**Panel mount male Luer to 1/16 inch barb fitting**

**Who needs it and why**
- Makers of analysers, medical devices and air-driven instruments bring a small liquid or gas line out through a panel.
- The user connects a female Luer at the front. Soft tube stays on inside. The fitting is replaced often, so it must be cheap.

**Goals**
- A straight, open passage: no more than 2 kPa lost at 50 ml/min of water, with no ledge that holds liquid.
- Leak-tight at both ends at 3 bar, the Luer leak test.
- Most users push the Luer on. Some need a locked joint, tested at 150 N mm. Those who don't need it shouldn't pay for it.
- The tube goes on by hand, without a clip. The fitting survives a straight 25 N pull on the tube at room temperature.

**Must fit**
- Female Luers to ISO 594-1 and ISO 80369-7, mouth 4.270 to 4.315 mm. The standards set the male side: tip 3.925 to 3.990 mm, 6% taper at least 7.5 mm long, bore 2.9 mm at most.
- Soft vinyl or polyurethane tube, 1.59 mm bore.
- Panels 1 to 4 mm thick with a 6.35 mm hole. The fitting enters from the front.
- Our stock 1/4-28 UNF nut, 3 mm thick, on the inside.

**Room, measured from the panel's front face**
- 18 mm forward, 15 mm back.
- Within a 10.5 mm circle on the panel, and held by a common spanner size.

**Environment**
- Water, 70% ethanol and dilute bleach.
- -23 to 66 °C.

**Volume and cost**
- 250,000 a year.
- Factory cost of $0.12 each, with tooling spread over three years.

The designer's answer:

**What has to fit on one axis**

The neighbours fix much of this fitting, so I start by adding up lengths. Behind the panel's front face I need up to 4 mm of panel, 3 mm of nut and a tube connection, all within 15 mm. In front I need something for a spanner to hold, at least 7.5 mm of Luer taper and a way to lock the joint, within 18 mm.

The loads are small but so are the sections. Pressure hardly matters to the walls: at 3 bar the Luer tip sees 0.3 × 1.3 / 0.68 = 0.6 MPa of hoop stress. The pull on the tube, the nut's clamp and the locked joint matter more.

Cost settles the layout. A body with a separate Luer insert and an O-ring adds a leak path and an assembly step. Turning one piece from bar avoids both, but 30 s on a lathe at an assumed $40 an hour is already $0.33. So I make one injection-moulded piece. A single cavity on a 20 s cycle at the same rate still costs $0.22 a part, while four cavities bring that to $0.06. The tool therefore has several cavities.

For the resin I take medical-grade polypropylene. It stands up to water, ethanol and dilute bleach. Polycarbonate is stiffer, but alcohol can crack it under the standing stress of a wedged taper. Polyethylene resists the liquids too, but is softer.

**A barb that is large for its tube**

A barb for 1.59 mm tube usually has a crest 1.1 to 1.3 times the bore, so 2.07 mm at most. Behind such a crest the stem could be about 1.6 mm across. Round a 1.1 mm passage that leaves 1.06 mm² of plastic, and a 25 N pull would load it to 24 MPa, too near yield for a neck that also gets bent.

Narrowing the passage doesn't help. At 0.8 mm, water at 50 ml/min runs at 1.66 m/s, and one and a half velocity heads alone cost 2.1 kPa.

So I let the barb grow. The crest is 2.5 mm and the stem 2.0 mm, with a wall of about 0.45 mm. The stem's area is π/4 × (2.0² - 1.10²) = 2.2 mm², so 25 N gives 11 MPa, and the 30 N or so that may drag the tube off gives 14 MPa. The price is a tube stretched by 57% at the crest, which only soft tube accepts. The tip is 1.65 mm, but its 0.1 mm radius brings the end face below 1.59 mm, so the tube can start.

One barb is enough. A second of the same 2.6 mm length would reach 16 mm behind the panel's front face. The single rear edge stays sharp, because it both seals and grips. The stem has a 0.1 mm radius where it meets the barb, and flares into the shoulder that stops the tube at 4.8 mm.

**Shank and hexagon**

The shank is 8.6 mm long: 4 mm of panel, 3 mm of nut and 1.6 mm for the thread's ends. A little over seven turns of 1/4-28 UNF stand on a 5.2 mm root. The crest is 6.25 mm, within class 2A, and clears the hole by 0.1 mm on diameter. A plain pilot leads the nut on.

Tightening to 250 N mm clamps with about 250 / (0.2 × 6.35) = 197 N. The shank's 17 mm² carries that at 12 MPa.

The panel circle chooses the spanner. A 3/8 inch hexagon measures 11.0 mm over its corners, which is too much. A 1/4 inch one is no wider across flats than the hole. At 5/16 inch the corners span 9.2 mm and the flats stand outside the hole.

Left solid, the hexagon would be 2.8 mm thick from flat to bore, beside shank walls of about 1.4 mm, and would sink as it cools. I core it with six pockets, 1.1 mm wide, leaving a 1.0 mm rim at each end face. Pockets square to each flat would need extra slides. Mine are all sunk along the mould's opening direction, three from each side, with 2° of draft. One side pocket has a step 1.5 mm wide, which leaves 0.8 mm there.

**Push-on for all, locked for some**

A moulded-in locking collar would need an unscrewing core round the cone, and every buyer would pay for it. I leave the cone bare and provide for a separate snap-on ring.

The bare joint holds by friction. A 27 N push leaves about 27 × 0.22 / 0.28 = 21 N to pull it off, at a friction of 0.25. Three bar on a 4.3 mm mouth pushes with only 4.4 N.

The cone is 3.96 mm at the tip and runs 8.1 mm before it blends into the bead's ramp. Over the full tolerances, sockets first touch 4.7 to 6.5 mm in, so they stop clear of what lies behind.

The ring sits on a 4.8 mm seat behind a 5.2 mm bead. The bead has a ramp toward the cone, so the ring can ride up, and a square face toward the hexagon, so a pull doesn't spread the ring's lip. I estimate the pull at 90 N for 150 N mm. On the bead's 3.14 mm² that is 29 MPa, which is high, about the resin's yield. A taller bead would lower it, but the ring would have to stretch further. At 5.6 mm the bead would see 14 MPa; that stretch has to be worked out before release.

Two sloping keys beside the hexagon stop the ring from turning. Friction at the bead takes 90 × 0.25 × 2.5 = 56 N mm. The other 94 N mm puts 16 N on each key. Even if its foot on the collar carried all of that, the shear would be 14 MPa; the hexagon's face shares it.

**One passage, two pins**

A single straight core pin drawn from the barb can't make this bore. With 0.5° of draft, a hole that starts at 1.15 mm at the barb shrinks to 0.64 mm at the far end. A stepped pin drawn from the Luer side could do it, but would be 29.5 mm long with a 1.1 mm nose, so I use two pins that meet at the barb's root. The barb side runs from 1.15 to 1.07 mm. The Luer side runs from 2.6 to 2.19 mm, then funnels down to the throat over 1.2 mm, with no ledge. The longer pin is 24.7 mm, just over 11 diameters. I stop at 2.6 mm where the standard allows 2.9, which keeps 0.68 mm of wall at the Luer tip.

**Where the seams may lie**

Two halves open sideways and form the thread, hexagon, seat and stem. They part through two corners of the hexagon. The thread is dry, so a seam there does no harm. A seam along the barb or the Luer cone would be a leak path, so each is formed by an unsplit sleeve drawn off along the axis, and the barb's seam falls on its rear edge. Both sleeves are vented, because the tips fill last. The gate is at the hexagon, where the scar touches no seal.

Shrinkage of about 1.6% takes 0.063 mm off the Luer tip, almost the whole 0.065 mm tolerance. The first shots must be checked with a taper gauge before the steel is final.

Nothing is assembled at the factory. The installer passes the barb through the panel, holds the hexagon, tightens the nut and pushes the tube to the shoulder. The ring, if used, snaps on before the Luer.

**Check against the brief**

- Flow: met by calculation, about 0.8 kPa at 50 ml/min. No ledge: met. Flash where the pins meet would spoil both, so samples get an airflow test.
- Leak-tight at 3 bar: to be tested at both ends.
- Locked joint at 150 N mm: not shown while the bead works at yield; to be tested with a taller one. The bead and the friction grip in the panel are the weak places, and the ring must be drawn to suit.
- Tube on by hand: to be tested; I expect 10 to 30 N.
- 25 N pull on the tube: met by calculation at room temperature, 11 MPa in the stem. The 0.1 mm radius about doubles that locally, still under a yield of about 30 MPa.
- Luer sizes: met as drawn, with a 3.96 mm tip, 8.1 mm of taper and a 2.6 mm bore.
- Panel and nut: met, but for the fillet under the hexagon. The full thread takes the whole nut on panels of 1.2 to 4.6 mm, and all but 0.15 mm of it on a 1 mm panel.
- Room: met, with 16.1 mm forward, 13.4 mm back and a 9.2 mm circle. Spanner: met, 5/16 inch.
- Liquids: met by the choice of resin.
- Temperature: to be tested. Polypropylene turns brittle in the cold, and a hard pull on a hot tube brings the stem near yield. A grade tough enough at -23 °C has still to be chosen.
- Volume: met, as four cavities make 250,000 in about 350 hours.
- Cost: not costed. One piece, several cavities and no assembly serve it. Moulding at $0.06 leaves $45,000 over three years for tool and resin, which quotes must confirm.

Some weak spots stay open. Side loads are not rated, and the buyer must be asked how large they get: 4 N at the barb's tip, 3.5 mm from the stem's weakest section, already gives 20 MPa, and about 18 N at the Luer tip does the same at the ring seat. Only friction keeps the body from turning in the panel, about 197 × 0.25 × 3.5 = 172 N mm at the hexagon, and the clamp will relax as the plastic creeps. So the hexagon must be held with a spanner while a Luer is locked or undone. The 0.7 mm fillet under the hexagon reaches 6.6 mm across, so a sharp-edged 6.35 mm hole holds the face off by 0.01 to 0.02 mm until its edge is broken. The fillet must come down to 0.5 mm, which ends at 6.2 mm.

design.py (build123d, millimetres) builds the pieces and their assembly, and ends with product, the parts list, where each made piece names the folder of its shop programs. Its other words: bodies: what moves as one, the first standing still; order: each copy with the way it comes from, and how far; stands: false if it is held, hung or bolted down; mounted: what a wall, door or bench holds; yearly: how many are made in a year; spec: the ratings, loads, sizes and flows of such a product.

FILE: design.py
import math

from build123d import *


LENGTH = 29.5  # along X, from the barb's tip

# Barb for soft tube of 1/16 inch bore
BARB_TIP_D = 1.65  # leaves a wall of 0.25 at the mouth
BARB_D = 2.5
BARB_L = 2.6
BARB_TIP_R = 0.1
STEM_D = 2.0
STEM_R = 0.1  # behind the barb, whose edge stays sharp
FLARE_X = 3.6
FLARE_BLEND_R = 2
FLARE_D = 2.4
FLARE_R = 0.3

# Shank with a right-hand 1/4-28 UNF thread for the panel nut
SHANK_X = 4.8
ROOT_D = 5.2
PILOT_CHAMFER = 0.1
NECK_R = 0.7
THREAD_D = 6.35
CREST_D = 6.25  # class 2A: 6.160 to 6.325
PITCH_D = 5.69  # class 2A: 5.652 to 5.735
PITCH = 25.4 / 28
FLANK_ANGLE = 30
THREAD_X = 5.75  # middle of the first full crest
THREAD_START = 150  # degrees from +Y toward +Z
THREAD_ANGLE = 7 * 360 + 60
FADE_R = 1.6  # each end of the ridge curls into the shank on this radius
FADE_ANGLE = 90

# Hexagon for a 5/16 inch spanner, cored out along Z, the way the mould opens
HEX_X = 13.4
HEX_L = 3.1
HEX_AF = 7.94
HEX_FACE_D = 7.8
HEX_CHAMFER_ANGLE = 30
POCKET_W = 1.1
POCKET_L = 3.3
POCKET_R = 0.12
POCKET_DRAFT = 2
SIDE_POCKET_Y = 2.5  # inner wall
SIDE_POCKET_FLOOR = 0.95
RECESS_W = 1.5
RECESS_FLOOR = 1.5

# Collar, seat, keys and bead for a snap-on lock ring
COLLAR_D = 4.95
COLLAR_L = 1.4
COLLAR_RAMP = 0.3
COLLAR_R = 0.3
SEAT_D = 4.8
KEY_L = 1.2
KEY_H = 1.4
KEY_W = 1.0
BEAD_X = 20.2  # the square face that holds the ring
BEAD_D = 5.2
BEAD_L = 0.4
BEAD_BLEND_R = 0.5  # at both ends of the ramp

# Male Luer cone to ISO 594-1 and ISO 80369-7
LUER_TIP_D = 3.96  # the middle of 3.925 to 3.990
LUER_TAPER = 0.06
LUER_L = 8.2
LUER_TIP_R = 0.2

# Bore: drafted from both mouths to a throat at the barb's root, with a funnel on the Luer side
BARB_BORE = 1.15
LUER_BORE = 2.6
BORE_DRAFT = 0.5
THROAT_X = SHANK_X
FUNNEL_L = 1.2

AXIS_Z = HEX_AF / 2
HEX_END = HEX_X + HEX_L
HEX_MID = HEX_X + HEX_L / 2
CORNER_R = HEX_AF / 2 / math.cos(math.radians(30))
THREAD_L = THREAD_ANGLE / 360 * PITCH
FLANK_SLOPE = math.tan(math.radians(FLANK_ANGLE))
CREST_W = PITCH / 2 - (CREST_D - PITCH_D) * FLANK_SLOPE
BORE_TAPER = 2 * math.tan(math.radians(BORE_DRAFT))
THROAT_D = BARB_BORE - BORE_TAPER * THROAT_X
FUNNEL_D = LUER_BORE - BORE_TAPER * (LENGTH - THROAT_X - FUNNEL_L)


def thread_ridge():
    """The thread's ridge, with its foot sunk into the shank and both ends faded out."""
    crest, foot = CREST_D / 2, ROOT_D / 2 - 0.05
    foot_w = CREST_W + 2 * (crest - foot) * FLANK_SLOPE
    with BuildPart() as ridge:
        with BuildLine() as path:
            Helix(PITCH, THREAD_L, foot)
        with BuildSketch(Plane.XZ):
            Polygon((foot, -foot_w / 2), (crest, -CREST_W / 2), (crest, CREST_W / 2), (foot, foot_w / 2), align=None)
        sweep(path=path.line, is_frenet=True)
        first, last = ridge.faces().filter_by(GeomType.PLANE).sort_by(Axis.Z)
        pivot = Axis((crest - FADE_R, 0, 0), (0, 0, 1))
        revolve(first, pivot.reverse(), FADE_ANGLE)
        revolve(last, pivot.located(Rot(Z=THREAD_ANGLE)), FADE_ANGLE)
    return Plane.YZ.offset(THREAD_X) * Rot(Z=THREAD_START) * ridge.part


def pocket(width, floor):
    """The room of one pocket, drafted from the top flat down to a floor with rounded corners."""
    with BuildPart() as room:
        with BuildSketch(Plane.XY.offset(HEX_AF / 2)):
            Rectangle(width, POCKET_L)
        extrude(amount=floor - HEX_AF / 2, taper=POCKET_DRAFT)
        fillet(room.edges().sort_by(Axis.Z)[:-4], POCKET_R)
    return room.part


def bore():
    """The room of the passage, from mouth to mouth."""
    with BuildPart() as room:
        with BuildSketch():
            wall = [(LENGTH, LUER_BORE / 2), (THROAT_X + FUNNEL_L, FUNNEL_D / 2), (THROAT_X, THROAT_D / 2), (0, BARB_BORE / 2)]
            Polygon((0, 0), (LENGTH, 0), *wall, align=None)
        revolve(axis=Axis.X)
    return room.part


def make_body():
    thread, passage = thread_ridge(), bore()
    plain, wide = pocket(POCKET_W, SIDE_POCKET_FLOOR), pocket(RECESS_W, RECESS_FLOOR)
    with BuildPart() as body:
        # Hexagon, chamfered on both sides
        with BuildSketch(Plane.YZ.offset(HEX_X)):
            RegularPolygon(CORNER_R, 6)
        extrude(amount=HEX_L)
        with BuildSketch():
            rim = HEX_FACE_D / 2
            peak = rim + HEX_L / 2 / math.tan(math.radians(HEX_CHAMFER_ANGLE))
            Polygon((HEX_X, 0), (HEX_END, 0), (HEX_END, rim), (HEX_MID, peak), (HEX_X, rim), align=None)
        revolve(axis=Axis.X, mode=Mode.INTERSECT)

        # A pocket in each flat
        side_y = SIDE_POCKET_Y + POCKET_L / 2
        with Locations(Rot(X=0), Rot(X=180)):
            with Locations((HEX_MID, -side_y), (HEX_MID, 0), (HEX_MID, side_y)):
                add(plain, mode=Mode.SUBTRACT)

        # One side pocket widens in a step
        with Locations((HEX_MID, side_y)):
            add(wide, mode=Mode.SUBTRACT)

        # The round body; its shank is the floor of the two middle pockets
        with BuildSketch() as outline:
            tip, stem, waist, flare = (0, BARB_TIP_D / 2), (BARB_L, STEM_D / 2), (FLARE_X, STEM_D / 2), (SHANK_X, FLARE_D / 2)
            ramp_top, ramp_foot = (BEAD_X + BEAD_L, BEAD_D / 2), (LENGTH - LUER_L, (LUER_TIP_D + LUER_TAPER * LUER_L) / 2)
            pilot, nose = (SHANK_X, ROOT_D / 2), (LENGTH, LUER_TIP_D / 2)
            collar_end = HEX_END + COLLAR_L
            barb = [tip, (BARB_L, BARB_D / 2), stem, waist, flare]
            shank = [pilot, (HEX_END, ROOT_D / 2)]
            seat = [(HEX_END, COLLAR_D / 2), (collar_end, COLLAR_D / 2), (collar_end + COLLAR_RAMP, SEAT_D / 2)]
            bead = [(BEAD_X, SEAT_D / 2), (BEAD_X, BEAD_D / 2), ramp_top, ramp_foot]
            Polygon((0, 0), *barb, *shank, *seat, *bead, nose, (LENGTH, 0), align=None)
            radii = {tip: BARB_TIP_R, stem: STEM_R, waist: FLARE_BLEND_R, flare: FLARE_R, ramp_top: BEAD_BLEND_R, ramp_foot: BEAD_BLEND_R, nose: LUER_TIP_R}
            for corner, radius in radii.items():
                fillet(outline.vertices().sort_by_distance(corner)[0], radius)
            chamfer(outline.vertices().sort_by_distance(pilot)[0], PILOT_CHAMFER)
        revolve(axis=Axis.X)
        fillet(body.edges().sort_by_distance((HEX_X, 0, 0))[0], NECK_R)
        fillet(body.edges().sort_by_distance((HEX_END, 0, 0))[0], COLLAR_R)
        add(thread)

        # Two keys behind the hexagon, in line with its corners
        with BuildSketch():
            Polygon((HEX_END, SEAT_D / 2), (HEX_END + KEY_L, SEAT_D / 2), (HEX_END, SEAT_D / 2 + KEY_H), align=None)
            mirror(about=Plane.XZ)
        extrude(amount=KEY_W / 2, both=True)

        add(passage, mode=Mode.SUBTRACT)
    return body.part


if __name__ == "__main__":
    assembly = Compound(children=[
        Location((0, 0, AXIS_Z)) * make_body(),  # Body-1
    ])

BAR = 3  # the Luer leak test, taken as the working pressure
# The nominal size; the helix is cut in the mould to the middle of class 2A
THREAD = {"male": True, "d": THREAD_D, "pitch": PITCH, "from": [THREAD_X, 0, 0], "to": [THREAD_X + THREAD_L, 0, 0]}
# Loads and travels in use: N, N mm, mm and degrees
HOSE_PULL = 30
RING_PULL = 90  # on the bead, from a lock ring at its test torque of 150 N mm
LUER_DEPTH = 5.5  # in a socket of middle size
LUER_TOUCH = 5.1  # where the walls first meet
LUER_PUSH = 27
FRICTION = 0.25  # polypropylene on its like
LUER_PULL = round(LUER_PUSH * (FRICTION - LUER_TAPER / 2) / (FRICTION + LUER_TAPER / 2))
LOCK_TURN = 210  # from where the lugs meet the ring's thread, on its lead of 5
LOCK_TORQUE = 120
# The mates are sold apart. The hand moves the body until it is in the panel; from then on the body is held and the mates move
BY_THE_FLATS = {"grip": "Body-1", "at": [HEX_MID, 0, AXIS_Z]}


def mate_moves(mate, x):
    return {"mate": mate, "grip": mate, "at": [x, 0, AXIS_Z], "hold": "Body-1"}


product = {
    "name": "Panel mount male Luer to 1/16 inch barb",
    "yearly": 250000,
    "pieces": {"Body": {"folder": "body", "material": "PP medical", "finish": "light grey plastic", "threads": [THREAD]}},
    "bodies": {"body": ["Body-1"]},
    "order": [{"put": ["Body-1"]}],
    "stands": False,
    "mounted": ["Body-1"],  # a nut clamps the hexagon against the panel
    "spec": {
        "size": [LENGTH, 2 * CORNER_R, HEX_AF],
        "grams": 0.43,
        "mates": [["Body-1", "luer male"], ["Body-1", "1/4-28"]],
        "wetted": ["Body-1"],
        "meets": ["water", "ethanol", "bleach"],
        "range_c": [-23, 66],
        "bar": BAR,
        "flows": [{"of": "water", "bar": BAR, "in": [LENGTH - 0.5, 0, AXIS_Z], "out": [0.5, 0, AXIS_Z], "bore": 1.0}],
        # Side loads are not rated: the stem bears about 4 N at the barb's tip, the cone about 18 N at its tip
        "loads": [
            {"in": "Body-1", "bar": BAR},
            {"on": "Body-1", "newtons": 35, "way": [1, 0, 0], "at": [LENGTH - LUER_L / 2, 0, AXIS_Z + LUER_TIP_D / 2]},
            {"on": "Body-1", "newtons": RING_PULL, "way": [1, 0, 0], "at": [BEAD_X, 0, AXIS_Z + BEAD_D / 2]},
            {"on": "Body-1", "newtons": HOSE_PULL, "way": [-1, 0, 0], "at": [BARB_L, 0, AXIS_Z]},
        ],
        "acts": [
            {"act": "lift", "mate": "bench", "from": 0, "to": 30, **BY_THE_FLATS,
             "by": ["weight"], "curve": [[0, 0.004], [30, 0.004]], "source": "worked"},
            {"act": "pass through panel", "mate": "panel with 1/4 inch hole", "from": 0, "to": HEX_X, **BY_THE_FLATS, "hold": "panel",
             "by": ["hexagon meeting the panel"], "curve": [[0, 0], [HEX_X - 0.1, 0], [HEX_X, 5]], "source": "estimated"},
            {"act": "fitting nut", "from": 0, "to": 2340, **mate_moves("1/4-28 nut", THREAD_X),
             "by": ["thread friction", "panel clamped against the hexagon"], "curve": [[0, 0], [90, 5], [2280, 10], [2340, 250]], "source": "estimated from usual values"},
            {"act": "hose on barb", "from": 0, "to": SHANK_X, **mate_moves("1/16 inch tube", 0),
             "by": ["tube stretching over the barb"], "curve": [[0, 0], [1, 6], [BARB_L, 18], [FLARE_X, 16], [4.5, 20], [SHANK_X, 28]], "source": "estimated from usual values"},
            # Without a ring, the Luer is a slip joint
            {"act": "luer slip on", "from": 0, "to": LUER_DEPTH, **mate_moves("luer female", LENGTH),
             "by": ["taper wedging in the socket"], "curve": [[0, 0], [LUER_TOUCH, 0], [LUER_DEPTH, LUER_PUSH]], "source": "the Luer standard's assembly force"},
            {"act": "luer slip off", "from": LUER_DEPTH, "to": 0, **mate_moves("luer female", LENGTH),
             "by": ["friction of the wedged taper"], "curve": [[LUER_DEPTH, 0], [LUER_DEPTH - 0.05, LUER_PULL], [LUER_TOUCH, 0], [0, 0]], "source": "worked"},
            # With a stationary ring on the keys, the socket is screwed in and out
            {"act": "snap on lock ring", "from": 0, "to": LENGTH - HEX_END, **mate_moves("lock ring", LENGTH),
             "by": ["ring's lip stretching over the bead"], "curve": [[0, 0], [LUER_L, 0], [8.9, 40], [11, 12], [11.1, 1], [LENGTH - HEX_END, 5]], "source": "estimated from usual values"},
            {"act": "luer lock on", "from": 0, "to": LOCK_TURN, **mate_moves("luer female lock", LENGTH),
             "by": ["lugs running in the ring's thread", "taper wedging in the socket"], "curve": [[0, 0], [20, 3], [LOCK_TURN - 60, 5], [LOCK_TURN, LOCK_TORQUE]], "source": "the Luer standard's assembly torque"},
            {"act": "luer lock off", "from": LOCK_TURN, "to": 0, **mate_moves("luer female lock", LENGTH),
             "by": ["friction of the wedged taper", "lugs running in the ring's thread"], "curve": [[LOCK_TURN, 0], [LOCK_TURN - 5, 90], [LOCK_TURN - 60, 5], [20, 3], [0, 0]], "source": "estimated from usual values"},
            {"act": "hose off barb", "from": SHANK_X, "to": 0, **mate_moves("1/16 inch tube", 0),
             "by": ["barb's edge biting into the tube"], "curve": [[SHANK_X, 0], [4.3, HOSE_PULL], [BARB_L, 20], [1, 4], [0, 0]], "source": "estimated from usual values"},
        ],
    },
}
